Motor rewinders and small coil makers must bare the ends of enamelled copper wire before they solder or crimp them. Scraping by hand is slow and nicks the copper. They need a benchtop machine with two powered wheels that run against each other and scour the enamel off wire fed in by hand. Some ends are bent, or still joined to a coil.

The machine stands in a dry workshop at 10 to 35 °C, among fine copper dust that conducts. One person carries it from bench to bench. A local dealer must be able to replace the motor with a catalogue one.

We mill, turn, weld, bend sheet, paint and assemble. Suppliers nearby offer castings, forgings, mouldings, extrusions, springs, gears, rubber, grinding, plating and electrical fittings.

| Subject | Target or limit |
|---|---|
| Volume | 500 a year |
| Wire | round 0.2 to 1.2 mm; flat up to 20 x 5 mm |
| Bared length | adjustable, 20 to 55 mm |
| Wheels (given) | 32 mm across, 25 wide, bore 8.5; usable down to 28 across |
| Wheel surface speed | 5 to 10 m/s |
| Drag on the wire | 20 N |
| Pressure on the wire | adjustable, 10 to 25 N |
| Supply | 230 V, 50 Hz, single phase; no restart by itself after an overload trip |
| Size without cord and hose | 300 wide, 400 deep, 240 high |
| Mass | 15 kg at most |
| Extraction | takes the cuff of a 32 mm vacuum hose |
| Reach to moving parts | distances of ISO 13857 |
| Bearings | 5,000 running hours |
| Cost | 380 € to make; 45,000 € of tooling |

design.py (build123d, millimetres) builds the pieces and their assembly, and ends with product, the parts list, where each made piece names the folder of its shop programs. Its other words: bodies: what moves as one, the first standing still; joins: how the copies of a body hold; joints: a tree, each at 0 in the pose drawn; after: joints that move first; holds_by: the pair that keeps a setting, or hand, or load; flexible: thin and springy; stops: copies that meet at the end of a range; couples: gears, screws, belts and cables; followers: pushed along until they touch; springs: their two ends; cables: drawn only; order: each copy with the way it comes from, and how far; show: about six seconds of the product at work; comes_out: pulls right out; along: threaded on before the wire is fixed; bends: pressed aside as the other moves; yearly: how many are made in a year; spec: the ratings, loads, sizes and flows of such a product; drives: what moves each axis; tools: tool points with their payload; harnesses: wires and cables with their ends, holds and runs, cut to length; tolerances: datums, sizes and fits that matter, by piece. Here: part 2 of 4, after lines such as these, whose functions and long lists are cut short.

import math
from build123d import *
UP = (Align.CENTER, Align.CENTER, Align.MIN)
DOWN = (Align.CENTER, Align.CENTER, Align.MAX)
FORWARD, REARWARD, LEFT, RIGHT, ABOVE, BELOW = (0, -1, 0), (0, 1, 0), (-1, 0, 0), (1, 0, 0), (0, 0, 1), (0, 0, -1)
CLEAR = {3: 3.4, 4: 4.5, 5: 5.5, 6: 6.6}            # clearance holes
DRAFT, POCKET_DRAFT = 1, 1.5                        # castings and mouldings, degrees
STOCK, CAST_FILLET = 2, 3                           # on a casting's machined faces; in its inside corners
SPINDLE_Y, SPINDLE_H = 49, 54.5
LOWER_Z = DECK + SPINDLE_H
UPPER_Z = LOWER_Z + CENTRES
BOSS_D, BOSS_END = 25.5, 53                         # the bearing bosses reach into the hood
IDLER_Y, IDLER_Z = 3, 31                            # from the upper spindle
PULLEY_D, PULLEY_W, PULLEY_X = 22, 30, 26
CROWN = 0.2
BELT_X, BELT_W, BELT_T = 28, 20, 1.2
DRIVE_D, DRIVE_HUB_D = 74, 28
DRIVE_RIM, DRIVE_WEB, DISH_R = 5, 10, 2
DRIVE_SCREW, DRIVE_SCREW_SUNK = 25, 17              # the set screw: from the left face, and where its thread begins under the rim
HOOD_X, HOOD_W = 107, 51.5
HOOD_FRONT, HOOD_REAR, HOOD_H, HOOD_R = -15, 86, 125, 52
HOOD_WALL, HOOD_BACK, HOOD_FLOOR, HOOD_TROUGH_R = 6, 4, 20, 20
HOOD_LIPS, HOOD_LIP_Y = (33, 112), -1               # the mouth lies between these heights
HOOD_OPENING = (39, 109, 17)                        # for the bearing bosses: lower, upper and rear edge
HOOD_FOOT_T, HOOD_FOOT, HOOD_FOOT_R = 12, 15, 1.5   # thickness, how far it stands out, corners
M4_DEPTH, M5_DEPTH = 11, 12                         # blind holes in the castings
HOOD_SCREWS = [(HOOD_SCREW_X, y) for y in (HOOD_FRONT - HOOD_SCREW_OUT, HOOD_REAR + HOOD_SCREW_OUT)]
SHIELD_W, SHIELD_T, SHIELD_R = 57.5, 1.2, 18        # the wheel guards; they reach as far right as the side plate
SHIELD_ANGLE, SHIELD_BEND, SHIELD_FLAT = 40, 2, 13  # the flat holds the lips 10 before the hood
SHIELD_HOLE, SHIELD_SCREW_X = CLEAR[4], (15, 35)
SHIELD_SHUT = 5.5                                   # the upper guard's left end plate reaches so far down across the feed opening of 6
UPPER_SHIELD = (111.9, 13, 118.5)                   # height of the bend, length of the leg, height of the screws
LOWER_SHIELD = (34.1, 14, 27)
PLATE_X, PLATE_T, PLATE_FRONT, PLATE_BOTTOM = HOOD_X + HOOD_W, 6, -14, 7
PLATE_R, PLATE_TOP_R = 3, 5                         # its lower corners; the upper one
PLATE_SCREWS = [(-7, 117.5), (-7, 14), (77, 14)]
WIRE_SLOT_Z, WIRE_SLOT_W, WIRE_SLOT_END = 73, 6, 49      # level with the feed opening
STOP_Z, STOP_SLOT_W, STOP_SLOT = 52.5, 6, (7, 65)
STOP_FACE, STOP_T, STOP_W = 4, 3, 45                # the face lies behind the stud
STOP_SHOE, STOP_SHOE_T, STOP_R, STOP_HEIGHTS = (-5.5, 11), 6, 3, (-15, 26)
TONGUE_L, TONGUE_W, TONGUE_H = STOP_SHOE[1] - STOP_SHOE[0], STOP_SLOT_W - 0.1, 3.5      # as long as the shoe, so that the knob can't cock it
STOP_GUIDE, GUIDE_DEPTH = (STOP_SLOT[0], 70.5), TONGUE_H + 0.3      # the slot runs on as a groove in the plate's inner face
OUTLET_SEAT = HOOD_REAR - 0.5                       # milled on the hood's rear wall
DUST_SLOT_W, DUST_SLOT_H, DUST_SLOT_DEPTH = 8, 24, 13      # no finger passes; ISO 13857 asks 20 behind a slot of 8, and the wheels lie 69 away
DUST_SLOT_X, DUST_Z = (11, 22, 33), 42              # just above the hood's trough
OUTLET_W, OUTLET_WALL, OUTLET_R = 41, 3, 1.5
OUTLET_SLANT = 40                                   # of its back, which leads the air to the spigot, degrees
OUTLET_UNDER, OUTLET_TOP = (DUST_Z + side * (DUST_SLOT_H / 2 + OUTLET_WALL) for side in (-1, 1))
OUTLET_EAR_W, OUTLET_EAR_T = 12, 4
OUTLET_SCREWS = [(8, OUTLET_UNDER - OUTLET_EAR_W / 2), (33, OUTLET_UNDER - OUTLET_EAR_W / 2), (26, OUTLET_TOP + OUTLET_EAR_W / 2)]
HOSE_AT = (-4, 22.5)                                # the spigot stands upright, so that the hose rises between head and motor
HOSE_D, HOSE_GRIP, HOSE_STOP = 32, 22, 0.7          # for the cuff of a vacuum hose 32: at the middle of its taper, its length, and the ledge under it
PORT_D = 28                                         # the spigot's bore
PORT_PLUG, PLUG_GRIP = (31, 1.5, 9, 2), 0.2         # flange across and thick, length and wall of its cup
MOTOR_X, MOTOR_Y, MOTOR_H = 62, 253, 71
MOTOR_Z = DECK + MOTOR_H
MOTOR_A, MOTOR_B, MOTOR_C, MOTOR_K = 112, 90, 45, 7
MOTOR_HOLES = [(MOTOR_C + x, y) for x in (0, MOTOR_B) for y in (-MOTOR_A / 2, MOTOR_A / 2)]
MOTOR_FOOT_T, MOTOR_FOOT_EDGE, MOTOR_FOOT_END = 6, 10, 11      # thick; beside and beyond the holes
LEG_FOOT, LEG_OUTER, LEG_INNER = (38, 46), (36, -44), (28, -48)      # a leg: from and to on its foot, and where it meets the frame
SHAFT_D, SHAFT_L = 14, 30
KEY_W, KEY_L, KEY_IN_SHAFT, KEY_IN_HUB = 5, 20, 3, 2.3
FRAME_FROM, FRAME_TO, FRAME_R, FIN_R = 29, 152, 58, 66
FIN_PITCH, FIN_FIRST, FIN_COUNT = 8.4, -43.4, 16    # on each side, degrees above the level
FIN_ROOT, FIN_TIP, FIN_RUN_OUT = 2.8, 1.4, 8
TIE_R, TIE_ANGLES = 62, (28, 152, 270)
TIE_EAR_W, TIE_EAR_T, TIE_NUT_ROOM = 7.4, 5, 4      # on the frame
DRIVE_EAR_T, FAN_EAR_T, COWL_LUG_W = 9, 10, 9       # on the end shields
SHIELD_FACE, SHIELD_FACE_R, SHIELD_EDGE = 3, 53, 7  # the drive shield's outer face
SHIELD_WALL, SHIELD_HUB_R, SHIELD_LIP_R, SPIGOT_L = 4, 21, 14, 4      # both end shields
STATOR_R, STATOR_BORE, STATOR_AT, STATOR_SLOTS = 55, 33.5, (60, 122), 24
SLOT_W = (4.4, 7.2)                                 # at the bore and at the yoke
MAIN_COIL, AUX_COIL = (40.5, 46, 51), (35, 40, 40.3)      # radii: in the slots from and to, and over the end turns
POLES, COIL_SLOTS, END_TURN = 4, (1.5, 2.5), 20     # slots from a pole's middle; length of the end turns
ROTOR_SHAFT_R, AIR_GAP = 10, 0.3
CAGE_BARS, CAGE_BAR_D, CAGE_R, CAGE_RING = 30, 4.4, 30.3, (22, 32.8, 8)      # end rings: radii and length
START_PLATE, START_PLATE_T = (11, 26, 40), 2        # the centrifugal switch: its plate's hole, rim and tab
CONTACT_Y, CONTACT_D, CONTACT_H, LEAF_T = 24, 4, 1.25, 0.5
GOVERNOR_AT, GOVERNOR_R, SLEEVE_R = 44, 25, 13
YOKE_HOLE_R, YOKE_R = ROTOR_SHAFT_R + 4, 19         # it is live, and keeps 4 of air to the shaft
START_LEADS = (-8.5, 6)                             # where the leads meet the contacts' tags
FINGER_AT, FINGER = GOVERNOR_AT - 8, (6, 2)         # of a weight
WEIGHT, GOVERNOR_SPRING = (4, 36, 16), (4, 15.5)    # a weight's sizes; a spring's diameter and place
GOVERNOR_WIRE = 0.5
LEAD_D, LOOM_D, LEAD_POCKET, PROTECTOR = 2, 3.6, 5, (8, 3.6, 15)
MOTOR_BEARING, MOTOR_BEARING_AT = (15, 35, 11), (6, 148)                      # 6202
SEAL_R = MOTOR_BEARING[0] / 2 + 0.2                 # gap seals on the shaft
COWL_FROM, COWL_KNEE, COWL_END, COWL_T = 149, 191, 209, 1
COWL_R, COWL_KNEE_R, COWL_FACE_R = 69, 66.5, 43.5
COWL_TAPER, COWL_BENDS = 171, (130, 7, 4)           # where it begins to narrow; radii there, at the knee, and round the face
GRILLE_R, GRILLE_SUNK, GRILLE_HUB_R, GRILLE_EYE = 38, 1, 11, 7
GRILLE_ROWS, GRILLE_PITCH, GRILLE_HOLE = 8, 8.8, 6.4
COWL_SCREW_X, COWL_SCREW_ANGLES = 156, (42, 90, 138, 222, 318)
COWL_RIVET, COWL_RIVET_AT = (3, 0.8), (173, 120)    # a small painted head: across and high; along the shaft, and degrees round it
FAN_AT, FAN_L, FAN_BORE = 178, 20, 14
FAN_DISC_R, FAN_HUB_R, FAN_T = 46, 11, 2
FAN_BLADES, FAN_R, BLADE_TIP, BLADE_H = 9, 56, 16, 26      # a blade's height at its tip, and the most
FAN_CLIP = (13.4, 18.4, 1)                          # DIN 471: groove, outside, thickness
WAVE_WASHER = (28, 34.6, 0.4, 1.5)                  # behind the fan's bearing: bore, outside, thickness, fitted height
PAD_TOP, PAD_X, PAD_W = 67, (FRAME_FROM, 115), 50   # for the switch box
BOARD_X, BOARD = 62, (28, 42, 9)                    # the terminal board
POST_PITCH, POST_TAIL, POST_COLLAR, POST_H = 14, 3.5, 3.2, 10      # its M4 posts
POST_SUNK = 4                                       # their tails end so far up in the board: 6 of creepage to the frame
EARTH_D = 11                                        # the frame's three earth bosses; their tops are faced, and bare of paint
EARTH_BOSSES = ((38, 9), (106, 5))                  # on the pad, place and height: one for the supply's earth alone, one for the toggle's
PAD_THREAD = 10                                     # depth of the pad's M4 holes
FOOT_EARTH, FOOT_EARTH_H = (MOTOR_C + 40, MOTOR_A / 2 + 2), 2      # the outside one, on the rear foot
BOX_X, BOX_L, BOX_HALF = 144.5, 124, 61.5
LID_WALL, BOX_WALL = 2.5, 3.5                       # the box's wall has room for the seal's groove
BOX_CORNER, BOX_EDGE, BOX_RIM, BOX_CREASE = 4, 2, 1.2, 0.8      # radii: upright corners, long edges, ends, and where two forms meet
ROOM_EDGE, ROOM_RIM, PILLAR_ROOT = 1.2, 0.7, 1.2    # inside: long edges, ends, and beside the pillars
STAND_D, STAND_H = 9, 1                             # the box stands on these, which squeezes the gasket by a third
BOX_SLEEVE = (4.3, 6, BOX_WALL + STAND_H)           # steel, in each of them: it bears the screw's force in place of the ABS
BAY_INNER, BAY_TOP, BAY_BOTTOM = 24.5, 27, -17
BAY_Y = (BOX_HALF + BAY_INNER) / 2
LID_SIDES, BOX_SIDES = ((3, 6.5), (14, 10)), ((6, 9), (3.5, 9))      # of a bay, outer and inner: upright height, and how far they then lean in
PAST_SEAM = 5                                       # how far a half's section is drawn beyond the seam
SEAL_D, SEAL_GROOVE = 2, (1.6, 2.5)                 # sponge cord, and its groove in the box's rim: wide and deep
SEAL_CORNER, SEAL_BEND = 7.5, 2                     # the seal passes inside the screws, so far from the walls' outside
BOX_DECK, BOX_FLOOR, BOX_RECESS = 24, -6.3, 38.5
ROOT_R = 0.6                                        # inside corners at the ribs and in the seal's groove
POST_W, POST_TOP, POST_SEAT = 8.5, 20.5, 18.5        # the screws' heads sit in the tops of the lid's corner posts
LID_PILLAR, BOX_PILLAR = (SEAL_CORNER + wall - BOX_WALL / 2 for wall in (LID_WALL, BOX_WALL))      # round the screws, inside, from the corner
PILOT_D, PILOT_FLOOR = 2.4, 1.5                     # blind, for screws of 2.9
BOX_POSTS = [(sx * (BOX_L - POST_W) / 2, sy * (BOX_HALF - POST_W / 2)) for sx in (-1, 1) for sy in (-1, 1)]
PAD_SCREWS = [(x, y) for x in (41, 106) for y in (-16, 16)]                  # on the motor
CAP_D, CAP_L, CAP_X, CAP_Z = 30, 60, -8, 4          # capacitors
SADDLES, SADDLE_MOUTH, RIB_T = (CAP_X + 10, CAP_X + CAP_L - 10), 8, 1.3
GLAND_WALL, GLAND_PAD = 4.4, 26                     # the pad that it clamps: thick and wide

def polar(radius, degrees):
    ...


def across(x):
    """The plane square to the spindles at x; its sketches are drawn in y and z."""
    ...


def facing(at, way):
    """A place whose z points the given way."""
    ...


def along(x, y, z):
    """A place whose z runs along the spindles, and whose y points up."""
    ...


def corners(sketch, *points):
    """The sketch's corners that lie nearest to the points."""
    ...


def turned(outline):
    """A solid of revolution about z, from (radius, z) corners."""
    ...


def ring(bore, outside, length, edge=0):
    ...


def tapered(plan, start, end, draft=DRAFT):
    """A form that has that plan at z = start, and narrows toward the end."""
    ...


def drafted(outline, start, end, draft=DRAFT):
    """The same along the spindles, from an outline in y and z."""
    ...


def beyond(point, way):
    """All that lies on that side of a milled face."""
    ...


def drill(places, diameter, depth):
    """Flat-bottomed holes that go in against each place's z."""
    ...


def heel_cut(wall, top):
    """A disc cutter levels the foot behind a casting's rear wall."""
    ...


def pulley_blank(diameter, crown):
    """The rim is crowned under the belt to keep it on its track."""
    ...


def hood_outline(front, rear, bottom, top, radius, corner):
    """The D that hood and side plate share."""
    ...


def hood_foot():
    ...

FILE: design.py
def hood_casting():
    """Its flat back is the left face. Origin: on that face, under the spindles, on the base."""
    grow, pad, end = HOOD_W * math.tan(math.radians(DRAFT)), STOCK + 1, HOOD_W + STOCK
    front, rear, shelf = HOOD_FRONT - pad, HOOD_REAR + grow, HOOD_FOOT_T + pad - 0.5
    low, high = HOOD_LIPS
    opening_low, opening_high, opening_rear = HOOD_OPENING
    with BuildSketch() as side:
        add(hood_outline(front, rear, 0, HOOD_H + grow, HOOD_R + grow, 0))
        with Locations((front - HOOD_FOOT, -pad)):
            RectangleRounded(HOOD_REAR + pad - front + 2 * HOOD_FOOT, shelf + pad, 2, align=Align.MIN)
        seat, curve = rear + STOCK, HOOD_H - HOOD_R                                     # stock for the dust outlet's seat
        Polygon((rear - STOCK, shelf), (seat, shelf), (seat, curve - STOCK), (rear - STOCK, curve + 3 * STOCK), align=None)
        fillet(corners(side, (front, shelf), (seat, shelf), (seat, curve - STOCK)), CAST_FILLET)
    with BuildSketch() as room:
        add(hood_outline(HOOD_LIP_Y, HOOD_REAR - HOOD_WALL, HOOD_FLOOR, HOOD_H - HOOD_WALL, HOOD_R - HOOD_WALL, HOOD_TROUGH_R))
        with Locations((HOOD_LIP_Y, low)):
            Rectangle(2 * HOOD_FOOT, high - low, align=(Align.MAX, Align.MIN))
        fillet(corners(room, (HOOD_LIP_Y, HOOD_FLOOR), (HOOD_LIP_Y, HOOD_H - HOOD_WALL), (2 * front, low), (2 * front, high)), CAST_FILLET + 1.5)
        fillet(corners(room, (HOOD_LIP_Y, low), (HOOD_LIP_Y, high)), 2)
    with BuildSketch() as opening:
        with Locations((opening_rear, opening_low)):
            RectangleRounded(opening_rear - 2 * front, opening_high - opening_low, BOSS_D / 2, align=(Align.MAX, Align.MIN))
    body, pocket = drafted(side.sketch, 0, end), drafted(room.sketch, end, HOOD_BACK, POCKET_DRAFT)
    pocket = fillet(pocket.faces().sort_by(Axis.X)[0].edges(), CAST_FILLET)
    window = drafted(opening.sketch, HOOD_BACK + CAST_FILLET, 0, POCKET_DRAFT)
    with BuildPart() as casting:
        add(body)
        add([pocket, window], mode=Mode.SUBTRACT)
    return casting.part


SHIELD_HOLES = [(x, HOOD_FRONT, shield[2]) for shield in (LOWER_SHIELD, UPPER_SHIELD) for x in SHIELD_SCREW_X]
OUTLET_HOLES = [(x, OUTLET_SEAT, z) for x, z in OUTLET_SCREWS]


def dust_slots():
    """On the outlet's seat. The bars between them guard the wheels when the outlet is off too."""
    with BuildSketch(Plane.XZ.offset(-OUTLET_SEAT)) as slots:
        with Locations(*[(x, DUST_Z) for x in DUST_SLOT_X]):
            SlotOverall(DUST_SLOT_H, DUST_SLOT_W, rotation=90)
    return slots.sketch


def make_hood():
    casting, slots = hood_casting(), dust_slots()
    with BuildPart() as hood:
        add(casting)
        with BuildSketch():                                                             # sole, ends of the foot and right face
            add(hood_foot())
        extrude(amount=2 * HOOD_H, mode=Mode.INTERSECT)
        add(heel_cut(HOOD_REAR, HOOD_FOOT_T), mode=Mode.SUBTRACT)
        with Locations((0, HOOD_FRONT, HOOD_FOOT_T)):                                   # front
            Box(HOOD_W, HOOD_FOOT, HOOD_H, align=(Align.MIN, Align.MAX, Align.MIN), mode=Mode.SUBTRACT)
        add(drill([Pos(x, y, HOOD_FOOT_T) for x, y in HOOD_SCREWS], CLEAR[5], HOOD_FOOT_T), mode=Mode.SUBTRACT)
        with Locations((0, OUTLET_SEAT, HOOD_FOOT_T)):                                  # seat for the dust outlet
            Box(HOOD_W, HOOD_FOOT, HOOD_H, align=Align.MIN, mode=Mode.SUBTRACT)
        extrude(slots, amount=DUST_SLOT_DEPTH, dir=FORWARD, mode=Mode.SUBTRACT)
        add(drill([facing(mouth, REARWARD) for mouth in OUTLET_HOLES], 4, M4_DEPTH), mode=Mode.SUBTRACT)      # M4
        add(drill([along(HOOD_W, y, z) for y, z in PLATE_SCREWS], 5, M5_DEPTH), mode=Mode.SUBTRACT)      # M5
        add(drill([facing(mouth, FORWARD) for mouth in SHIELD_HOLES], 4, M4_DEPTH), mode=Mode.SUBTRACT)      # M4
    return hood.part


def outlet_back(inset=0):
    """Where the outlet's slanted back meets its tube."""
    return Vector(HOSE_AT) + Vector(polar(HOSE_D / 2 + HOSE_STOP - inset, 90 - OUTLET_SLANT))


def outlet_ear(x, z):
    root = OUTLET_TOP if z > DUST_Z else OUTLET_UNDER
    with BuildSketch() as plan:
        with Locations((x, 0)):
            Rectangle(OUTLET_EAR_W, 2 * OUTLET_EAR_T)
    ear = tapered(plan.sketch, root, 2 * z - root, DRAFT / 2)
    return fillet(ear.faces().sort_by(Axis.Z)[-1 if z > DUST_Z else 0].edges().filter_by(Axis.Y), OUTLET_EAR_W / 2 - 1)


def outlet_blank():
    """The outlet from outside. It parts on its roof, and narrows both ways from there."""
    r, touch, slant = HOSE_D / 2 + HOSE_STOP, outlet_back(), math.radians(OUTLET_SLANT)
    waist = (0, HOSE_AT[1] - math.sqrt(r ** 2 - HOSE_AT[0] ** 2))
    end = (OUTLET_W, touch.Y - (OUTLET_W - touch.X) * math.tan(slant))
    with BuildSketch() as plan:
        with BuildLine():
            Polyline(waist, (0, -OUTLET_EAR_T - 1), (OUTLET_W, -OUTLET_EAR_T - 1), end, touch)
            TangentArc(touch, waist, tangent=touch - Vector(end))
        make_face()
        fillet(corners(plan, waist), OUTLET_R)
        fillet(corners(plan, end), OUTLET_R + OUTLET_WALL)
    body, ears = tapered(plan.sketch, OUTLET_TOP, OUTLET_UNDER), [outlet_ear(x, z) for x, z in OUTLET_SCREWS]
    body = fillet(body.faces().sort_by(Axis.Z)[0].edges().filter_by(lambda edge: edge.center().Y > -OUTLET_EAR_T), OUTLET_R / 2)
    flare = HOSE_GRIP / 2 * math.tan(math.radians(DRAFT))
    with BuildPart() as blank:
        add(body)
        add(ears)
        split(bisect_by=Plane.XZ, keep=Keep.BOTTOM)
        fillet([e for e in blank.edges().filter_by(Axis.X) if abs(e.center().Y - OUTLET_EAR_T) < 0.01 and abs(e.length - OUTLET_EAR_W) < 0.01], OUTLET_R / 2)
        with Locations((*HOSE_AT, OUTLET_TOP)):
            Cone(HOSE_D / 2 + flare, HOSE_D / 2 - flare, HOSE_GRIP, align=UP)
        chamfer(blank.edges().sort_by(Axis.Z)[-1], 0.5)
    return blank.part


def outlet_chamber():
    """It gathers the air from the hood's slots; a slide forms it."""
    back = beyond(outlet_back(OUTLET_WALL + HOSE_STOP), polar(1, 90 - OUTLET_SLANT))
    with BuildPart() as chamber:
        with BuildSketch(Plane.XZ):
            with Locations((OUTLET_W / 2, DUST_Z)):
                RectangleRounded(OUTLET_W - 2 * OUTLET_WALL, DUST_SLOT_H, OUTLET_R)
        extrude(amount=-OUTLET_W, taper=DRAFT / 2)
        add(back, mode=Mode.SUBTRACT)
    return chamber.part


def outlet_bore():
    with BuildSketch() as mouth:
        with Locations(HOSE_AT):
            Circle(PORT_D / 2)
    bore = tapered(mouth.sketch, OUTLET_TOP + HOSE_GRIP, OUTLET_UNDER + OUTLET_WALL + 0.5, DRAFT / 2)
    return fillet(bore.edges().sort_by(Axis.Z)[0], OUTLET_R)


def outlet_holes():
    return drill([facing((x, 0, z), FORWARD) for x, z in OUTLET_SCREWS], CLEAR[4], OUTLET_EAR_T + 0.5)


def make_dust_outlet():
    """An elbow from the hood's slots to an upright spigot. Origin: the hood's, moved back to the seat."""
    blank, rooms = outlet_blank(), [outlet_chamber(), outlet_bore(), *outlet_holes()]
    with BuildPart() as outlet:
        add(blank)
        add(rooms, mode=Mode.SUBTRACT)
    return outlet.part


def make_port_plug():
    """Shuts the spigot while no vacuum is on it; its flange's underside is z = 0."""
    flange, thick, length, wall = PORT_PLUG
    r = PORT_D / 2 + PLUG_GRIP
    return turned([(0, -length), (r - 1, -length), (r, 2 - length), (r, 0), (flange / 2, 0), (flange / 2, thick / 2), (flange / 2 - 1, thick),
                   (r - wall, thick), (r - wall, wall - length), (0, wall - length)])


def wheel_guard(way, bend_height, leg, screw_height):
    """Drawn leg upward; the lower one (way -1) is turned over. Plates welded into its ends stay clear of the wheels' way out.
    Origin: middle of the back face, where the bend begins."""
    screw = abs(screw_height - bend_height)
    with BuildPart() as guard:
        with BuildSketch(across(0)):
            with BuildLine():
                flat = Line((-SHIELD_T / 2, leg), (-SHIELD_T / 2, 0))
                bend = JernArc(flat @ 1, flat % 1, SHIELD_BEND + SHIELD_T / 2, -SHIELD_ANGLE)
                step = PolarLine(bend @ 1, SHIELD_FLAT, direction=bend % 1)
                lip = JernArc(step @ 1, step % 1, SHIELD_R + SHIELD_T / 2, 2 * SHIELD_ANGLE)
            trace(line_width=SHIELD_T)
        extrude(amount=SHIELD_W / 2, both=True)
        back, tip = step @ 0.1, lip @ 1
        low = tip.Y - SHIELD_T / 2 * math.sin(math.radians(SHIELD_ANGLE))
        for x, end in ((-SHIELD_W / 2, low - (SHIELD_SHUT if way > 0 else 0)), (SHIELD_W / 2 - SHIELD_T, low)):      # end plates
            with BuildSketch(across(x)):
                Polygon(back, *[lip @ (k / 6) for k in range(7)], (tip.X, end), (back.X, end), align=None)
            extrude(amount=SHIELD_T)
        with BuildSketch(Plane.XZ):
            with Locations(*[(way * (x - SHIELD_W / 2), screw) for x in SHIELD_SCREW_X]):
                Circle(SHIELD_HOLE / 2)
        extrude(amount=SHIELD_T, mode=Mode.SUBTRACT)
    return guard.part


def make_upper_wheel_guard():
    return wheel_guard(1, *UPPER_SHIELD)


def make_lower_wheel_guard():
    return wheel_guard(-1, *LOWER_SHIELD)


def stop_slot(ends):
    with BuildSketch() as slot:
        with Locations((sum(ends) / 2, STOP_Z)):
            SlotOverall(ends[1] - ends[0], STOP_SLOT_W)
    return slot.sketch


def make_side_plate():
    """Lies on its inner face: x is the hood's y, y its z."""
    with BuildPart() as plate:
        with BuildSketch() as side:
            add(hood_outline(PLATE_FRONT, HOOD_REAR, PLATE_BOTTOM, HOOD_H, HOOD_R, PLATE_R))
            with Locations((PLATE_FRONT, WIRE_SLOT_Z)):
                SlotOverall(2 * (WIRE_SLOT_END - PLATE_FRONT), WIRE_SLOT_W, mode=Mode.SUBTRACT)
            fillet(corners(side, (PLATE_FRONT, HOOD_H)), PLATE_TOP_R)
            fillet(corners(side, (PLATE_FRONT, PLATE_BOTTOM)), PLATE_R)
            add(stop_slot(STOP_SLOT), mode=Mode.SUBTRACT)
            with Locations(*PLATE_SCREWS):
                Circle(CLEAR[5] / 2, mode=Mode.SUBTRACT)
        extrude(amount=PLATE_T)
        extrude(stop_slot(STOP_GUIDE), amount=GUIDE_DEPTH, mode=Mode.SUBTRACT)
    return plate.part


def stop_tongue():
    with BuildSketch(across(0)) as tongue:
        with Locations((sum(STOP_SHOE) / 2, 0)):
            SlotOverall(TONGUE_L, TONGUE_W)
    return tongue.sketch


def make_length_stop():
    """Origin: the clamp stud, on the face that slides on the side plate."""
    low, high = STOP_HEIGHTS
    with BuildPart() as stop:
        with BuildSketch(Plane.XY.offset(low)) as plan:
            with Locations((0, STOP_SHOE[0])):
                Rectangle(STOP_SHOE_T, STOP_SHOE[1] - STOP_SHOE[0], align=(Align.MAX, Align.MIN))
            with Locations((0, STOP_FACE)):
                Rectangle(STOP_W, STOP_T, align=(Align.MAX, Align.MIN))
            fillet(corners(plan, (-STOP_SHOE_T, STOP_FACE + STOP_T)), STOP_R)
        extrude(amount=high - low)
        extrude(stop_tongue(), amount=TONGUE_H)
        add(drill([along(TONGUE_H, 0, 0)], 4, TONGUE_H + STOP_SHOE_T), mode=Mode.SUBTRACT)      # M4
    return stop.part


# ======================================================================== belt drive

def motor_pulley_blank():
    """The hub runs on to the shaft's shoulder."""
    with BuildPart() as blank:
        add(pulley_blank(DRIVE_D, CROWN))
        Cylinder(DRIVE_HUB_D / 2, MOTOR_X - PULLEY_X, align=UP)
        Hole(SHAFT_D / 2)
    return blank.part


def make_motor_pulley():
    """Keyed hub 14."""
    with BuildPart() as pulley:
        add(motor_pulley_blank())
        with BuildSketch(Plane.XZ) as dish:
            with Locations((DRIVE_HUB_D / 2, 0)):
                Rectangle(DRIVE_D / 2 - DRIVE_RIM - DRIVE_HUB_D / 2, PULLEY_W - DRIVE_WEB, align=Align.MIN)
            fillet(dish.vertices().sort_by(Axis.Y)[-2:], DISH_R)
        revolve(axis=Axis.Z, mode=Mode.SUBTRACT)
        Box(SHAFT_D / 2 + KEY_IN_HUB, KEY_W, MOTOR_X - PULLEY_X, align=(Align.MIN, Align.CENTER, Align.MIN), mode=Mode.SUBTRACT)
        over_key = [facing((DRIVE_D / 2, 0, DRIVE_SCREW), RIGHT)]                       # M4 through the web
        add(drill(over_key, 4, DRIVE_D / 2) + drill(over_key, CLEAR[5], DRIVE_SCREW_SUNK), mode=Mode.SUBTRACT)
    return pulley.part


# The belt's wheels in its order: y, z, and radius, which is negative where its back runs.
BELT_WHEELS = [(MOTOR_Y, MOTOR_Z, DRIVE_D / 2), (SPINDLE_Y + IDLER_Y, UPPER_Z + IDLER_Z, PULLEY_D / 2),
               (SPINDLE_Y, UPPER_Z, -PULLEY_D / 2 - BELT_T), (SPINDLE_Y, LOWER_Z, PULLEY_D / 2)]


def belt_loop(grow):
    """The face inside the belt, grown by so much; from the motor's axis."""
    wheels = [(Vector(y - MOTOR_Y, z - MOTOR_Z), r + grow) for y, z, r in BELT_WHEELS]
    spans = []
    for (a, ra), (b, rb) in zip(wheels, wheels[1:] + wheels[:1]):
        out = (b - a).normalized().rotate(Axis.Z, -math.degrees(math.acos((ra - rb) / (b - a).length)))
        spans.append((a + out * ra, b + out * rb))
    with BuildSketch() as loop:
        with BuildLine():
            for (start, end), (following, _) in zip(spans, spans[1:] + spans[:1]):
                Line(start, end)
                TangentArc(end, following, tangent=end - start)
        make_face()
    return loop.sketch


def make_belt():
    with BuildPart() as belt:
        with BuildSketch():
            add(belt_loop(BELT_T))
            add(belt_loop(0), mode=Mode.SUBTRACT)
        extrude(amount=BELT_W)
    return belt.part


# ======================================================================== motor, bought whole: z along the shaft, y up, x rearward

FIN_ANGLES = [a for k in range(FIN_COUNT) for a in (FIN_FIRST + k * FIN_PITCH, 180 - FIN_FIRST - k * FIN_PITCH)]


def round_motor(angles):
    """Places round the shaft; the angles rise from the level on the operator's side."""
    return Locations(*[Rot(0, 0, 180 - a) for a in angles])


def tie_ears():
    with BuildSketch() as ears:
        with round_motor(TIE_ANGLES):
            with Locations((TIE_R - 3, 0)):
                SlotOverall(14, TIE_EAR_W)
    return ears.sketch


def tie_holes(start, length):
    return [Rot(0, 0, 180 - a) * Pos(TIE_R, 0, start) * Solid.make_cylinder(2, length) for a in TIE_ANGLES]


EARTH_TOPS = [(0, PAD_TOP + height, x) for x, height in EARTH_BOSSES]
FOOT_EARTH_TOP = (FOOT_EARTH[1], MOTOR_FOOT_T + FOOT_EARTH_H - MOTOR_H, FOOT_EARTH[0])


def make_motor_frame():
    """Finned frame with IEC 71 feet."""
    edge, sole = MOTOR_A / 2 + MOTOR_FOOT_EDGE, -MOTOR_H
    with BuildPart() as frame:
        with BuildSketch(Plane.XY.offset(FRAME_FROM)):
            Circle(FRAME_R)
            with round_motor(FIN_ANGLES):
                Polygon((FRAME_R - 1, -FIN_ROOT / 2), (FIN_R, -FIN_TIP / 2), (FIN_R, FIN_TIP / 2), (FRAME_R - 1, FIN_ROOT / 2), align=None)
        extrude(amount=FRAME_TO - FRAME_FROM)
        with BuildSketch(Plane.XY.offset(MOTOR_C - MOTOR_FOOT_END)) as feet:
            Polygon((edge, sole), (edge, sole + MOTOR_FOOT_T), (LEG_FOOT[1], sole + MOTOR_FOOT_T), LEG_OUTER, LEG_INNER, (LEG_FOOT[0], sole), align=None)
            fillet(corners(feet, (edge, sole + MOTOR_FOOT_T)), 1.5)
            mirror(about=Plane.YZ)
        extrude(amount=MOTOR_B + 2 * MOTOR_FOOT_END)
        for start in (FRAME_FROM, FRAME_TO - TIE_EAR_T):
            extrude(Pos(0, 0, start) * tie_ears(), amount=TIE_EAR_T)
        with Locations((0, 0, PAD_X[0])):                                               # pad for the switch box
            Box(PAD_W, PAD_TOP, PAD_X[1] - PAD_X[0], align=(Align.CENTER, Align.MIN, Align.MIN))
        for top, (_, height) in zip(EARTH_TOPS, EARTH_BOSSES):                          # earth bosses
            with Locations(facing(top, (0, 1, 0))):
                Cylinder(EARTH_D / 2, height, align=DOWN)
        with Locations(facing(FOOT_EARTH_TOP, (0, 1, 0))):
            Cylinder(EARTH_D / 2, FOOT_EARTH_H, align=DOWN)
        Hole(STATOR_R)
        with BuildSketch(Plane.XZ.offset(-PAD_TOP)):                                    # for the leads, under the terminal board
            with Locations((0, BOARD_X)):
                RectangleRounded(BOARD[1] - 4, BOARD[0] - 6, 3)
        extrude(amount=LEAD_POCKET, mode=Mode.SUBTRACT)
        with BuildSketch(Plane.XZ.offset(-PAD_TOP)):
            with Locations((0, BOARD_X - POST_PITCH / 2)):
                RectangleRounded(BOARD[1] - 4, 8, 3)
        extrude(amount=PAD_TOP / 2, mode=Mode.SUBTRACT)
        add(tie_holes(FRAME_FROM, FRAME_TO - FRAME_FROM), mode=Mode.SUBTRACT)
        with Locations(*[Rot(0, 0, 180 - a) * Pos(TIE_R + 1, 0, FRAME_FROM + TIE_EAR_T) for a in TIE_ANGLES]):      # room for the nuts
            Box(10, 7.2, TIE_NUT_ROOM, align=UP, mode=Mode.SUBTRACT)
        add(drill([facing((y, sole + MOTOR_FOOT_T, x), (0, 1, 0)) for x, y in MOTOR_HOLES], MOTOR_K, MOTOR_FOOT_T), mode=Mode.SUBTRACT)
        add(drill([facing((y, PAD_TOP, x), (0, 1, 0)) for x, y in PAD_SCREWS], 4, PAD_THREAD), mode=Mode.SUBTRACT)
        add(drill([facing(top, (0, 1, 0)) for top in (*EARTH_TOPS, FOOT_EARTH_TOP)], 4, PAD_THREAD), mode=Mode.SUBTRACT)
    return frame.part


def make_motor_drive_shield():
    seat, start, hub = MOTOR_BEARING[1] / 2, MOTOR_BEARING_AT[0], SHIELD_HUB_R
    inside, spigot = SHIELD_FACE + SHIELD_WALL, FRAME_FROM + SPIGOT_L
    with BuildPart() as shield:
        with BuildSketch(Plane.XZ) as half:
            Polygon((SEAL_R, 1), (hub + 1, 1), (hub + 2, SHIELD_FACE), (SHIELD_FACE_R, SHIELD_FACE), (FRAME_R, FRAME_FROM - 6), (FRAME_R, FRAME_FROM),
                    (STATOR_R, FRAME_FROM), (STATOR_R, spigot), (STATOR_R - 3, spigot), (SHIELD_FACE_R - SHIELD_WALL, inside), (hub + 1, inside),
                    (hub, START_PLATE_AT), (seat, START_PLATE_AT), (seat, start), (SHIELD_LIP_R, start), (SHIELD_LIP_R, start - 1), (SEAL_R, start - 1), align=None)
            fillet(corners(half, (SHIELD_FACE_R, SHIELD_FACE)), SHIELD_EDGE)
        revolve(axis=Axis.Z)
        with BuildSketch(Plane.XZ, mode=Mode.PRIVATE) as stub:                          # the fins run out on the shield
            Polygon((FRAME_R - 2, FRAME_FROM - FIN_RUN_OUT), (FIN_R - 2, FRAME_FROM - 3), (FIN_R, FRAME_FROM), (FRAME_R - 2, FRAME_FROM), align=None)
        fin = extrude(stub.sketch, amount=FIN_ROOT / 3, both=True, mode=Mode.PRIVATE)
        with round_motor(FIN_ANGLES):
            add(fin)
        with BuildSketch(Plane.XY.offset(FRAME_FROM)):
            add(tie_ears())
            Circle(STATOR_R, mode=Mode.SUBTRACT)
        extrude(amount=-DRIVE_EAR_T)
        add(tie_holes(0, FRAME_FROM), mode=Mode.SUBTRACT)
    return shield.part


def make_motor_fan_shield():
    """Under the cowl."""
    seat, start, hub = MOTOR_BEARING[1] / 2, MOTOR_BEARING_AT[1], SHIELD_HUB_R
    end, spigot = start + MOTOR_BEARING[2], FRAME_TO - SPIGOT_L
    with BuildPart() as shield:
        add(turned([(SEAL_R, end + SHIELD_WALL), (SEAL_R, end + WAVE_WASHER[3]), (seat, end + WAVE_WASHER[3]), (seat, start - 1), (hub, start - 1),
                    (hub + 1, end), (STATOR_R - 7, end), (STATOR_R - 3, spigot), (STATOR_R, spigot), (STATOR_R, FRAME_TO), (FRAME_R, FRAME_TO),
                    (FRAME_R, end + 1), (STATOR_R, end + SHIELD_WALL)]))
        with BuildSketch(Plane.XY.offset(FRAME_TO)):
            add(tie_ears())
            with round_motor(COWL_SCREW_ANGLES):
                Rectangle(COWL_R, COWL_LUG_W, align=(Align.MIN, Align.CENTER))
            Circle(COWL_R - COWL_T, mode=Mode.INTERSECT)
            Circle(STATOR_R, mode=Mode.SUBTRACT)
        extrude(amount=FAN_EAR_T)
        add(tie_holes(FRAME_TO, FAN_EAR_T), mode=Mode.SUBTRACT)
        add(drill(COWL_SCREWS, 3, COWL_R - FRAME_R - 1), mode=Mode.SUBTRACT)
    return shield.part


def make_motor_wave_washer():
    """Preloads both bearings."""
    bore, outside, thick, height = WAVE_WASHER
    r = outside / 2
    with BuildPart() as washer:
        with BuildSketch(Plane.XZ):
            with BuildLine():
                under = ThreePointArc((-r, 0), (0, height - thick), (r, 0))
                over = ThreePointArc((-r, thick), (0, height), (r, thick))
                Line(under @ 0, over @ 0)
                Line(under @ 1, over @ 1)
            make_face()
        extrude(amount=outside, both=True)
        Cylinder(r - 0.1, 3 * height, mode=Mode.INTERSECT)
        Hole(bore / 2)
    return washer.part


COWL_SCREWS = [facing((*polar(COWL_R, a), COWL_SCREW_X), (*polar(1, a), 0)) for a in COWL_SCREW_ANGLES]


def cowl_dome(inset):
    knee, rim = (COWL_KNEE_R - inset, COWL_KNEE - 0.5 * inset), (COWL_FACE_R - 0.2 * inset, COWL_END - inset)
    waist, grille = (COWL_R - inset, COWL_TAPER), COWL_END - GRILLE_SUNK - inset
    with BuildPart() as dome:
        with BuildSketch(Plane.XZ) as half:
            Polygon((0, COWL_FROM), (COWL_R - inset, COWL_FROM), waist, knee, rim, (GRILLE_R + 2.5, COWL_END - inset),
                    (GRILLE_R + 1, grille), (0, grille), align=None)
            for corner, radius in zip((waist, knee, rim), COWL_BENDS):
                fillet(corners(half, corner), radius - inset)
        revolve(axis=Axis.Z)
    return dome.part


def make_motor_cowl():
    outside, inside = cowl_dome(0), cowl_dome(COWL_T)
    (head, proud), (x, angle) = COWL_RIVET, COWL_RIVET_AT
    dome = (head ** 2 / 4 + proud ** 2) / (2 * proud)
    with BuildPart() as cowl:
        add(outside)
        with Locations((*polar(COWL_R + proud - dome, angle), x)):
            Sphere(dome)
        add(inside, mode=Mode.SUBTRACT)
        with BuildSketch(Plane.XY.offset(COWL_END)):
            with GridLocations(GRILLE_PITCH, GRILLE_PITCH, GRILLE_ROWS, GRILLE_ROWS):
                Rectangle(GRILLE_HOLE, GRILLE_HOLE)
            Circle(GRILLE_R, mode=Mode.INTERSECT)
            Circle(GRILLE_HUB_R, mode=Mode.SUBTRACT)
            Circle(GRILLE_EYE / 2)
        extrude(amount=-GRILLE_SUNK - 2 * COWL_T, mode=Mode.SUBTRACT)
        add(drill(COWL_SCREWS, CLEAR[3], 2 * COWL_T), mode=Mode.SUBTRACT)
    return cowl.part


def stator_slots(numbers):
    """They are counted from the middle of a pole."""
    narrow, wide = (width / 2 for width in SLOT_W)
    with BuildSketch() as slots:
        with Locations(*[Rot(0, 0, 360 * n / STATOR_SLOTS) for n in numbers]):
            Polygon((AUX_COIL[0], -narrow), (MAIN_COIL[1], -wide), (MAIN_COIL[1], wide), (AUX_COIL[0], narrow), align=None)
    return slots.sketch


def make_motor_stator():
    """Laminated core."""
    with BuildPart() as stator:
        with BuildSketch(Plane.XY.offset(STATOR_AT[0])):
            Circle(STATOR_R)
            Circle(STATOR_BORE, mode=Mode.SUBTRACT)
            add(stator_slots([n + 0.5 for n in range(STATOR_SLOTS)]), mode=Mode.SUBTRACT)
        extrude(amount=STATOR_AT[1] - STATOR_AT[0])
    return stator.part


def make_motor_coil(inner, outer, over):
    """One pole of a winding: two concentric coils, whose end turns are laced together."""
    (start, end), span = STATOR_AT, 360 / POLES - 2
    with BuildPart() as coil:
        with BuildSketch(Plane.XY.offset(start - END_TURN / 2)):
            add(stator_slots([side * n for n in COIL_SLOTS for side in (-1, 1)]))
            Circle(outer, mode=Mode.INTERSECT)
            Circle(inner + 0.2, mode=Mode.SUBTRACT)
        extrude(amount=end - start + END_TURN)
        with BuildSketch(Plane.XZ.rotated((0, 0, -span / 2))):
            with Locations(*[((inner + over) / 2, z) for z in (start - 1 - END_TURN / 2, end + 1 + END_TURN / 2)]):
                RectangleRounded(over - inner, END_TURN, (over - inner) / 3)
        revolve(axis=Axis.Z, revolution_arc=span)
    return coil.part


START_PLATE_AT = MOTOR_BEARING_AT[0] + MOTOR_BEARING[2] + 1      # on the drive shield's hub
START_FACE, START_TAG = START_PLATE_AT + START_PLATE_T, START_PLATE[2] - 1      # where the contacts lie, and where their solder tags end
LEAF_AT = START_FACE + 2 * CONTACT_H
LOOM_R, LOOM_AT, LOOM_ARC = MAIN_COIL[2] + LOOM_D / 2, BOARD_X - POST_PITCH / 2, 60


def make_motor_leads():
    """From the six posts into a laced bundle on the end turns, and from that to the centrifugal switch."""
    def in_loom(x):
        return x, math.sqrt(LOOM_R ** 2 - x ** 2), LOOM_AT

    tail, pocket, tag = PAD_TOP + POST_SUNK, PAD_TOP - LEAD_POCKET + LEAD_D, START_TAG - 3
    ways = [[(x, tail, z), in_loom(x)] if z == LOOM_AT else
            [(x, tail, z), (x, pocket, z), (x + 3, pocket, LOOM_AT), in_loom(x + 3)] for z, x in TERMINALS.values()]
    ways += [[in_loom(x), (x, in_loom(x)[1], FRAME_FROM + 7), (x, tag, START_FACE + 6), (x, tag, START_FACE + LEAF_T)] for x in START_LEADS]
    with BuildPart() as leads:
        with BuildSketch(Plane.XZ.rotated((0, 0, 90 - LOOM_ARC / 2))):
            with Locations((LOOM_R, LOOM_AT)):
                Circle(LOOM_D / 2)
        revolve(axis=Axis.Z, revolution_arc=LOOM_ARC)
        for way in ways:
            with BuildLine() as path:
                if len(way) > 2:
                    FilletPolyline(*way, radius=LEAD_D)
                else:
                    Line(*way)
            with BuildSketch(Plane(origin=way[0], z_dir=Vector(way[1]) - Vector(way[0]))):
                Circle(LEAD_D / 2)
            sweep(path=path.wire())
    return leads.part


def make_motor_protector():
    """Bimetal cut-out between TB1 and U1, in the line that feeds both windings and both capacitors. It is self-holding: once it has
    tripped, a PTC heater across its contacts keeps them open until the toggle is switched off. Laced on the end turns."""
    with BuildPart() as protector:
        with BuildSketch(Plane.XY.offset(LOOM_AT + LOOM_D / 2)):
            with Locations((0, LOOM_R)):
                RectangleRounded(*PROTECTOR[:2], 1.5)
        extrude(amount=-PROTECTOR[2])
    return protector.part


def make_motor_switch_plate():
    hole, rim, tab = START_PLATE
    with BuildPart() as plate:
        with BuildSketch(Plane.XY.offset(START_PLATE_AT)):
            Circle(rim)
            RectangleRounded(24, tab, 3, align=(Align.CENTER, Align.MIN))
            Circle(hole, mode=Mode.SUBTRACT)
        extrude(amount=START_PLATE_T)
    return plate.part


def make_motor_fixed_contact():
    with BuildPart() as contact:
        with BuildSketch(Plane.XY.offset(START_FACE)):
            Polygon((-3, CONTACT_Y - 3), (3, CONTACT_Y - 3), (9, START_TAG - 6), (9, START_TAG), (3, START_TAG), (-3, CONTACT_Y + 3), align=None)
        extrude(amount=LEAF_T)
        with Locations((0, CONTACT_Y, START_FACE)):
            Cylinder(CONTACT_D / 2, CONTACT_H, align=UP)
    return contact.part


def make_motor_moving_contact():
    """A yoke round the shaft, riveted below it; at rest the governor's sleeve holds it shut."""
    with BuildPart() as yoke:
        with BuildSketch(Plane.XY.offset(LEAF_AT)):
            Circle(YOKE_R)
            SlotCenterToCenter(2 * CONTACT_Y, 2 * CONTACT_D, rotation=90)
            Circle(YOKE_HOLE_R, mode=Mode.SUBTRACT)
        extrude(amount=LEAF_T)
        with Locations((0, CONTACT_Y, LEAF_AT)):
            Cylinder(CONTACT_D / 2, CONTACT_H, align=DOWN)
        with Locations((0, -CONTACT_Y, START_FACE)):
            Cylinder(CONTACT_D / 2, 2 * CONTACT_H, align=UP)
        with BuildSketch(Plane.XY.offset(START_FACE)):                                  # its strip runs round the plate to the lead
            Circle(START_PLATE[1])
            Circle(START_PLATE[1] - 4, mode=Mode.SUBTRACT)
            Rectangle(START_TAG, 2 * START_TAG, align=(Align.MIN, Align.CENTER), mode=Mode.SUBTRACT)
            Rectangle(12, START_TAG, align=(Align.CENTER, Align.MIN), mode=Mode.SUBTRACT)
            with Locations((START_LEADS[0], CONTACT_Y - 1)):
                Rectangle(5, START_TAG - CONTACT_Y + 1, align=(Align.CENTER, Align.MIN))
        extrude(amount=LEAF_T)
    return yoke.part

def make_motor_governor_sleeve():
    """Slides on the shaft; the weights draw it off the yoke at three quarters of the speed."""
    start, end = LEAF_AT + LEAF_T + 0.1, FINGER_AT + 3
    with BuildPart() as sleeve:
        with Locations((0, 0, start)):
            Cylinder(SLEEVE_R, end - start, align=UP)
            Cylinder(YOKE_R, 2, align=UP)
        Hole(ROTOR_SHAFT_R + 0.1)
        add(Pos(0, 0, FINGER_AT - FINGER[1] / 2) * ring(2 * SLEEVE_R - 3, 2 * YOKE_R, FINGER[1]), mode=Mode.SUBTRACT)
    return sleeve.part


def make_motor_governor():
    """Pressed on the shaft; the weights tilt on its ends."""
    with BuildPart() as carrier:
        with Locations((0, 0, GOVERNOR_AT)):
            Box(2 * GOVERNOR_R, 2 * SLEEVE_R, 1.5, align=UP)
            Cylinder(SLEEVE_R - 0.5, 6, align=UP)
        Hole(ROTOR_SHAFT_R)
    return carrier.part


def make_motor_governor_weight():
    """Its finger lies in the sleeve's groove."""
    with BuildPart() as weight:
        with Locations((GOVERNOR_R, 0, GOVERNOR_AT)):
            Box(*WEIGHT, align=(Align.MAX, Align.CENTER, Align.MAX))
        with Locations((GOVERNOR_R, 0, FINGER_AT)):
            Box(GOVERNOR_R - SLEEVE_R + 1.2, *FINGER, align=(Align.MAX, Align.CENTER, Align.CENTER))
    return weight.part


def make_motor_governor_spring():
    """Draws the two weights together."""
    d, y = GOVERNOR_SPRING
    with BuildPart() as spring:
        with BuildSketch(across(0)):
            with Locations((y, GOVERNOR_AT - WEIGHT[2] + d)):
                Circle(d / 2)
                Circle(d / 2 - GOVERNOR_WIRE, mode=Mode.SUBTRACT)
        extrude(amount=GOVERNOR_R - WEIGHT[0], both=True)
    return spring.part


KEY_AT = -KEY_L / 2 - 1                             # the key's middle


def make_key():
    """DIN 6885 A, 5 x 5 x 20, along z; its underside is y = 0."""
    with BuildPart() as key:
        with BuildSketch(Plane.XZ):
            SlotOverall(KEY_L, KEY_W, rotation=90)
        extrude(amount=-KEY_W)
    return key.part


def cage_bars():
    with BuildPart() as bars:
        with BuildSketch(Plane.XY.offset(STATOR_AT[0])):
            with PolarLocations(CAGE_R, CAGE_BARS):
                Circle(CAGE_BAR_D / 2)
        extrude(amount=STATOR_AT[1] - STATOR_AT[0])
    return bars.part


def make_motor_rotor():
    """Shaft with keyed end 14 x 30, and the laminated core on it."""
    r, body, core = MOTOR_BEARING[0] / 2, ROTOR_SHAFT_R, STATOR_BORE - AIR_GAP
    first, second = MOTOR_BEARING_AT[0] + MOTOR_BEARING[2], MOTOR_BEARING_AT[1]
    (start, end), fan, groove, clip = STATOR_AT, FAN_BORE / 2, FAN_CLIP[0] / 2, FAN_AT + FAN_L
    with BuildPart() as rotor:
        add(turned([(0, -SHAFT_L), (SHAFT_D / 2 - 0.6, -SHAFT_L), (SHAFT_D / 2, 0.6 - SHAFT_L), (SHAFT_D / 2, 0), (r, 0), (r, first), (body, first),
                    (body, start), (core, start), (core, end), (body, end), (body, second), (r, second),
                    (r, FAN_AT), (fan, FAN_AT), (fan, clip), (groove, clip), (groove, clip + 1.1), (fan, clip + 1.1), (fan, clip + 3), (0, clip + 3)]))
        add([Pos(0, SHAFT_D / 2 - KEY_IN_SHAFT, KEY_AT) * make_key(), cage_bars()], mode=Mode.SUBTRACT)
    return rotor.part


def make_motor_cage():
    """Bars and end rings, cast into the core."""
    inner, outer, length = CAGE_RING
    with BuildPart() as cage:
        add(cage_bars())
        for z, way in zip(STATOR_AT, (-1, 1)):
            add(turned([(inner - 1, z), (outer, z), (outer - 1.5, z + way * length), (inner, z + way * length)][::way]))
    return cage.part


def make_motor_fan_circlip():
    with BuildPart() as clip:
        add(ring(*FAN_CLIP))
        Box(FAN_CLIP[1], 3, FAN_CLIP[2], align=(Align.MIN, Align.CENTER, Align.MIN), mode=Mode.SUBTRACT)
    return clip.part


def make_motor_fan():
    """Straight blades on a dished disc."""
    bore, root = FAN_BORE / 2, FAN_HUB_R - 1
    with BuildPart() as fan:
        add(turned([(bore, 0), (FAN_DISC_R, 0), (FAN_DISC_R, FAN_T), (FAN_HUB_R + 1, 3 * FAN_T), (FAN_HUB_R, FAN_L), (bore, FAN_L)]))
        with BuildSketch(Plane.XZ, mode=Mode.PRIVATE) as blade:
            Polygon((root, FAN_T / 2), (FAN_R, FAN_T / 2), (FAN_R, BLADE_TIP), (0.7 * FAN_R, BLADE_H), (0.4 * FAN_R, BLADE_H), (root, BLADE_TIP), align=None)
        vane = extrude(blade.sketch, amount=FAN_T / 2, both=True, mode=Mode.PRIVATE)
        with PolarLocations(0, FAN_BLADES):
            add(vane)
    return fan.part


TERMINALS = {name: (BOARD_X + (row - 0.5) * POST_PITCH, (column - 1) * POST_PITCH)
             for row, names in enumerate((("TB1", "U1", "V2"), ("U2", "Z2", "Z1"))) for column, name in enumerate(names)}
TERMINAL_Z = MOTOR_Z + PAD_TOP + BOARD[2] + POST_COLLAR      # the face that links and ring terminals lie on
LUG_T = 0.8                                         # a link, or a ring terminal
LINKS = (("U1", "Z2"),)                             # IEC 60034-8: anticlockwise on the shaft's end, so that the wheels draw the wire in
STACKED = {"TB1": 1, "U1": 1, "V2": 1, "U2": 2, "Z2": 1, "Z1": 2}      # how many lie under each nut


def post(name, layer=0):
    x, y = TERMINALS[name]
    return Vector(MOTOR_X + x, MOTOR_Y + y, TERMINAL_Z + layer * LUG_T)


def make_motor_terminal_board():
    """Origin: middle of its underside."""
    with BuildPart() as board:
        with BuildSketch():
            RectangleRounded(BOARD[0], BOARD[1], 3)
            with Locations(*[(x - BOARD_X, y) for x, y in TERMINALS.values()]):
                Circle(POST_TAIL / 2, mode=Mode.SUBTRACT)
        extrude(amount=BOARD[2])
    return board.part


def make_motor_link():
    """Joins two posts."""
    with BuildPart() as link:
        with BuildSketch():
            SlotCenterToCenter(POST_PITCH, 8)
            with GridLocations(POST_PITCH, 0, 2, 1):
                Circle(2.15, mode=Mode.SUBTRACT)
        extrude(amount=LUG_T)
    return link.part


def make_motor_terminal():
    """M4 post with its collar; its tail meets the lead inside the board."""
    with BuildPart() as post:
        with BuildSketch():
            RegularPolygon(3.5, 6, major_radius=False)
        extrude(amount=POST_COLLAR)
        Cylinder(2, POST_H, align=UP)
        Cylinder(POST_TAIL / 2, BOARD[2] - POST_SUNK, align=DOWN)
    return post.part


# ======================================================================== switch box

def bay_prisms(way, inset):
    """Both capacitor bays of the lid (way 1) or the box (way -1), or with an inset the room in them; they run on past the walls."""
    lean = math.tan(math.radians(DRAFT))
    ((outer, outer_in), (inner, inner_in)), top = (LID_SIDES, BAY_TOP) if way > 0 else (BOX_SIDES, -BAY_BOTTOM)
    upright = [(BOX_HALF + PAST_SEAM * lean, -PAST_SEAM), (BOX_HALF - outer * lean, outer)]
    slope = [(BOX_HALF + (outer + PAST_SEAM) * outer_in / (top - outer), -PAST_SEAM)]
    bay = [*(upright if inset else slope), (BOX_HALF - outer_in, top), (BAY_INNER + inner_in, top),
           (BAY_INNER + inner * lean, inner), (BAY_INNER - PAST_SEAM * lean, -PAST_SEAM)]
    with BuildPart() as bays:
        with BuildSketch(across(0)) as section:
            Polygon(*[(y, way * z) for y, z in bay[::way]], align=None)
            offset(amount=-inset, kind=Kind.INTERSECTION)
            fillet([corner for corner in section.vertices() if way * corner.Y > 0], ROOM_EDGE if inset else BOX_EDGE)
            mirror(about=Plane.YZ)
        extrude(amount=BOX_L, both=True)
    return bays.part


def box_deck(way, inset):
    """What joins the bays. It ends at the gland's recess."""
    lean, top = math.tan(math.radians(DRAFT)), (BOX_DECK if way > 0 else -BOX_FLOOR) - inset
    end, past = BOX_RECESS - inset, inset - PAST_SEAM
    side = [(-BOX_L, past), (end - past * lean, past), (end - top * lean, top), (-BOX_L, top)]
    with BuildPart() as deck:
        with BuildSketch(Plane.XZ) as section:
            Polygon(*[(x, way * z) for x, z in side[::way]], align=None)
            fillet([corner for corner in section.vertices() if way * corner.Y > 0 and abs(corner.X) < BOX_L / 2], ROOM_EDGE)
        extrude(amount=BAY_Y, both=True)
    return deck.part


def lid_posts():
    """They stand out of the lid's sloping sides, and run on past its walls."""
    half, lean = BOX_L / 2 - POST_W, math.tan(math.radians(DRAFT))
    with BuildPart() as posts:
        with BuildSketch(Plane.XZ.offset(BAY_Y)) as section:
            Polygon((half, -PAST_SEAM), (BOX_L, -PAST_SEAM), (BOX_L, POST_TOP), (half + (POST_TOP + PAST_SEAM) * lean, POST_TOP), align=None)
            fillet(corners(section, (half, POST_TOP)), BOX_EDGE)
            mirror(about=Plane.YZ)
        extrude(amount=BOX_HALF)
        mirror(about=Plane.XZ)
    return posts.part


def post_circles(diameter):
    with BuildSketch() as circles:
        with Locations(*BOX_POSTS):
            Circle(diameter / 2)
    return circles.sketch


def corner_squares(size):
    """They reach so far into the box's outline."""
    with BuildSketch() as squares:
        with GridLocations(BOX_L, 2 * BOX_HALF, 2, 2):
            Rectangle(2 * size, 2 * size)
    return squares.sketch


def box_walls(way):
    with BuildSketch() as plan:
        RectangleRounded(BOX_L, 2 * BOX_HALF, BOX_CORNER)
    return tapered(plan.sketch, 0, way * (BAY_TOP + 1))


def room_ends(way):
    """The end walls from inside, with the pillars round the screws."""
    wall, pillar = (LID_WALL, LID_PILLAR) if way > 0 else (BOX_WALL, BOX_PILLAR)
    with BuildSketch() as plan:
        Rectangle(BOX_L - 2 * wall, 2 * (BOX_HALF + wall))
        add(corner_squares(pillar), mode=Mode.SUBTRACT)
        fillet(corners(plan, *[(sx * (BOX_L / 2 - pillar), sy * (BOX_HALF - pillar)) for sx in (-1, 1) for sy in (-1, 1)]), SEAL_BEND + pillar - SEAL_CORNER)
        fillet(corners(plan, *[(sx * (BOX_L / 2 - wall), sy * (BOX_HALF - pillar)) for sx in (-1, 1) for sy in (-1, 1)]), PILLAR_ROOT)
    return tapered(plan.sketch, 0, way * (BAY_TOP + 1))


def box_half(way, inset=0):
    """Outside of the lid or the box, or with an inset the room in it."""
    bays, walls = bay_prisms(way, inset), room_ends(way) if inset else box_walls(way)
    forms = [box_deck(way, inset), *([lid_posts()] if way > 0 and not inset else [])]
    with BuildPart() as half:
        add(bays)
        add(forms)
        fillet([e for e in half.edges(Select.NEW) if way * e.center().Z > 0 and abs(e.center().X) < BOX_L - 1], BOX_CREASE)
        add(walls, mode=Mode.INTERSECT)
        fillet([e for e in half.edges(Select.NEW) if way * e.center().Z > 0.1], ROOM_RIM if inset else BOX_RIM)
    return half.part


def box_ribs():
    """They cradle the capacitors and stop their ends."""
    with BuildSketch() as saddles:
        with Locations(*[(x, y) for x in SADDLES for y in (-BAY_Y, BAY_Y)]):
            Rectangle(RIB_T, CAP_D + BOX_WALL)
    with BuildSketch() as stops:
        with Locations(*[(x, y) for x in (CAP_X - RIB_T, CAP_X + CAP_L + RIB_T) for y in (-BAY_Y, BAY_Y)]):
            Rectangle(RIB_T, CAP_D / 3)
    blanks = [tapered(saddles.sketch, BAY_BOTTOM, CAP_Z - SADDLE_MOUTH, DRAFT / 2), tapered(stops.sketch, BAY_BOTTOM, BOX_FLOOR, DRAFT / 2)]
    with BuildPart() as ribs:
        add(blanks)
        with Locations(*[along(CAP_X, y, CAP_Z) for y in (-BAY_Y, BAY_Y)]):
            Cylinder(CAP_D / 2, CAP_L, align=UP, mode=Mode.SUBTRACT)
    return ribs.part


def gland_pad():
    """The lid's wall is thicker at the gland."""
    with BuildSketch() as pad:
        with Locations((BOX_RECESS - BOX_DECK * math.tan(math.radians(DRAFT)), 0)):
            RectangleRounded(2 * GLAND_WALL, GLAND_PAD, ROOM_EDGE)
    return tapered(pad.sketch, BOX_DECK, 0)


def box_shell(way):
    outside, room, ribs, pad = box_half(way), box_half(way, LID_WALL if way > 0 else BOX_WALL), box_ribs(), gland_pad()
    with BuildPart() as hollow:
        add(room)
        if way > 0:
            add(pad, mode=Mode.SUBTRACT)
            fillet([e for e in hollow.edges(Select.NEW) if e.center().Z > 0.1], ROOT_R)
        else:
            add(ribs, mode=Mode.SUBTRACT)
            fillet([e for e in hollow.edges(Select.NEW) if e.bounding_box().size.X < RIB_T / 2], ROOT_R)
    with BuildPart() as shell:
        add(outside)
        add(hollow.part, mode=Mode.SUBTRACT)
    return shell.part


def seal_line():
    """One loop along the middle of the box's rim, round the gland's recess and inside the four screws."""
    inset = BOX_WALL / 2
    with BuildSketch() as plan:
        Rectangle(BOX_L - 2 * inset, 2 * (BOX_HALF - inset))
        with Locations((BOX_RECESS - inset, 0)):
            Rectangle(BOX_L, 2 * (BAY_INNER + inset), align=(Align.MIN, Align.CENTER), mode=Mode.SUBTRACT)
        add(corner_squares(SEAL_CORNER), mode=Mode.SUBTRACT)
        fillet(plan.vertices(), SEAL_BEND)
    return plan.wire()


def seal_rib(width, height, radius):
    """The lid's tongue, or the room in the box's groove; it hangs from the seam."""
    line = seal_line()
    with BuildPart() as rib:
        with BuildSketch():
            add(Face(line.offset_2d(width / 2)))
            add(Face(line.offset_2d(-width / 2)), mode=Mode.SUBTRACT)
        extrude(amount=height, dir=BELOW)
        fillet(rib.faces().sort_by(Axis.Z)[0].edges(), radius)
    return rib.part


def make_lid_seal():
    """Closed-cell EPDM cord, its ends glued; the groove's walls hold it. It is drawn before it is squeezed."""
    line = Pos(0, 0, SEAL_D / 2 - SEAL_GROOVE[1]) * seal_line()
    with BuildPart() as seal:
        with BuildSketch(Plane(origin=line @ 0, z_dir=line % 0)):
            Circle(SEAL_D / 2)
        sweep(path=line)
    return seal.part


def on_box(x, y):
    """A place on the motor, seen from the middle of the box."""
    return MOTOR_X + x - BOX_X, y


def floor_openings():
    """For the terminal board and the earth bosses."""
    with BuildSketch() as openings:
        with Locations(on_box(BOARD_X, 0)):
            RectangleRounded(BOARD[0] + 1, BOARD[1] + 1, 3.5)
        with Locations(*[on_box(x, 0) for x, _ in EARTH_BOSSES]):
            Circle(EARTH_D / 2 + 0.5)
    return openings.sketch


def screw_circles(diameter):
    """Round the four screws that hold the box on the motor."""
    with BuildSketch() as circles:
        with Locations(*[on_box(x, y) for x, y in PAD_SCREWS]):
            Circle(diameter / 2)
    return circles.sketch


def floor_holes():
    inside = BOX_FLOOR + BOX_WALL
    return (tapered(floor_openings(), inside, BOX_FLOOR, DRAFT).solids()
            + tapered(screw_circles(BOX_SLEEVE[1] + 0.3), inside, BOX_FLOOR - STAND_H, DRAFT / 2).solids())


def box_pilots():
    """Cored down to the sloping wall."""
    pins, floor = tapered(post_circles(PILOT_D), 0, BAY_BOTTOM, DRAFT / 2), bay_prisms(-1, PILOT_FLOOR)
    with BuildPart() as pilots:
        add(pins)
        add(floor, mode=Mode.INTERSECT)
    return pilots.solids()
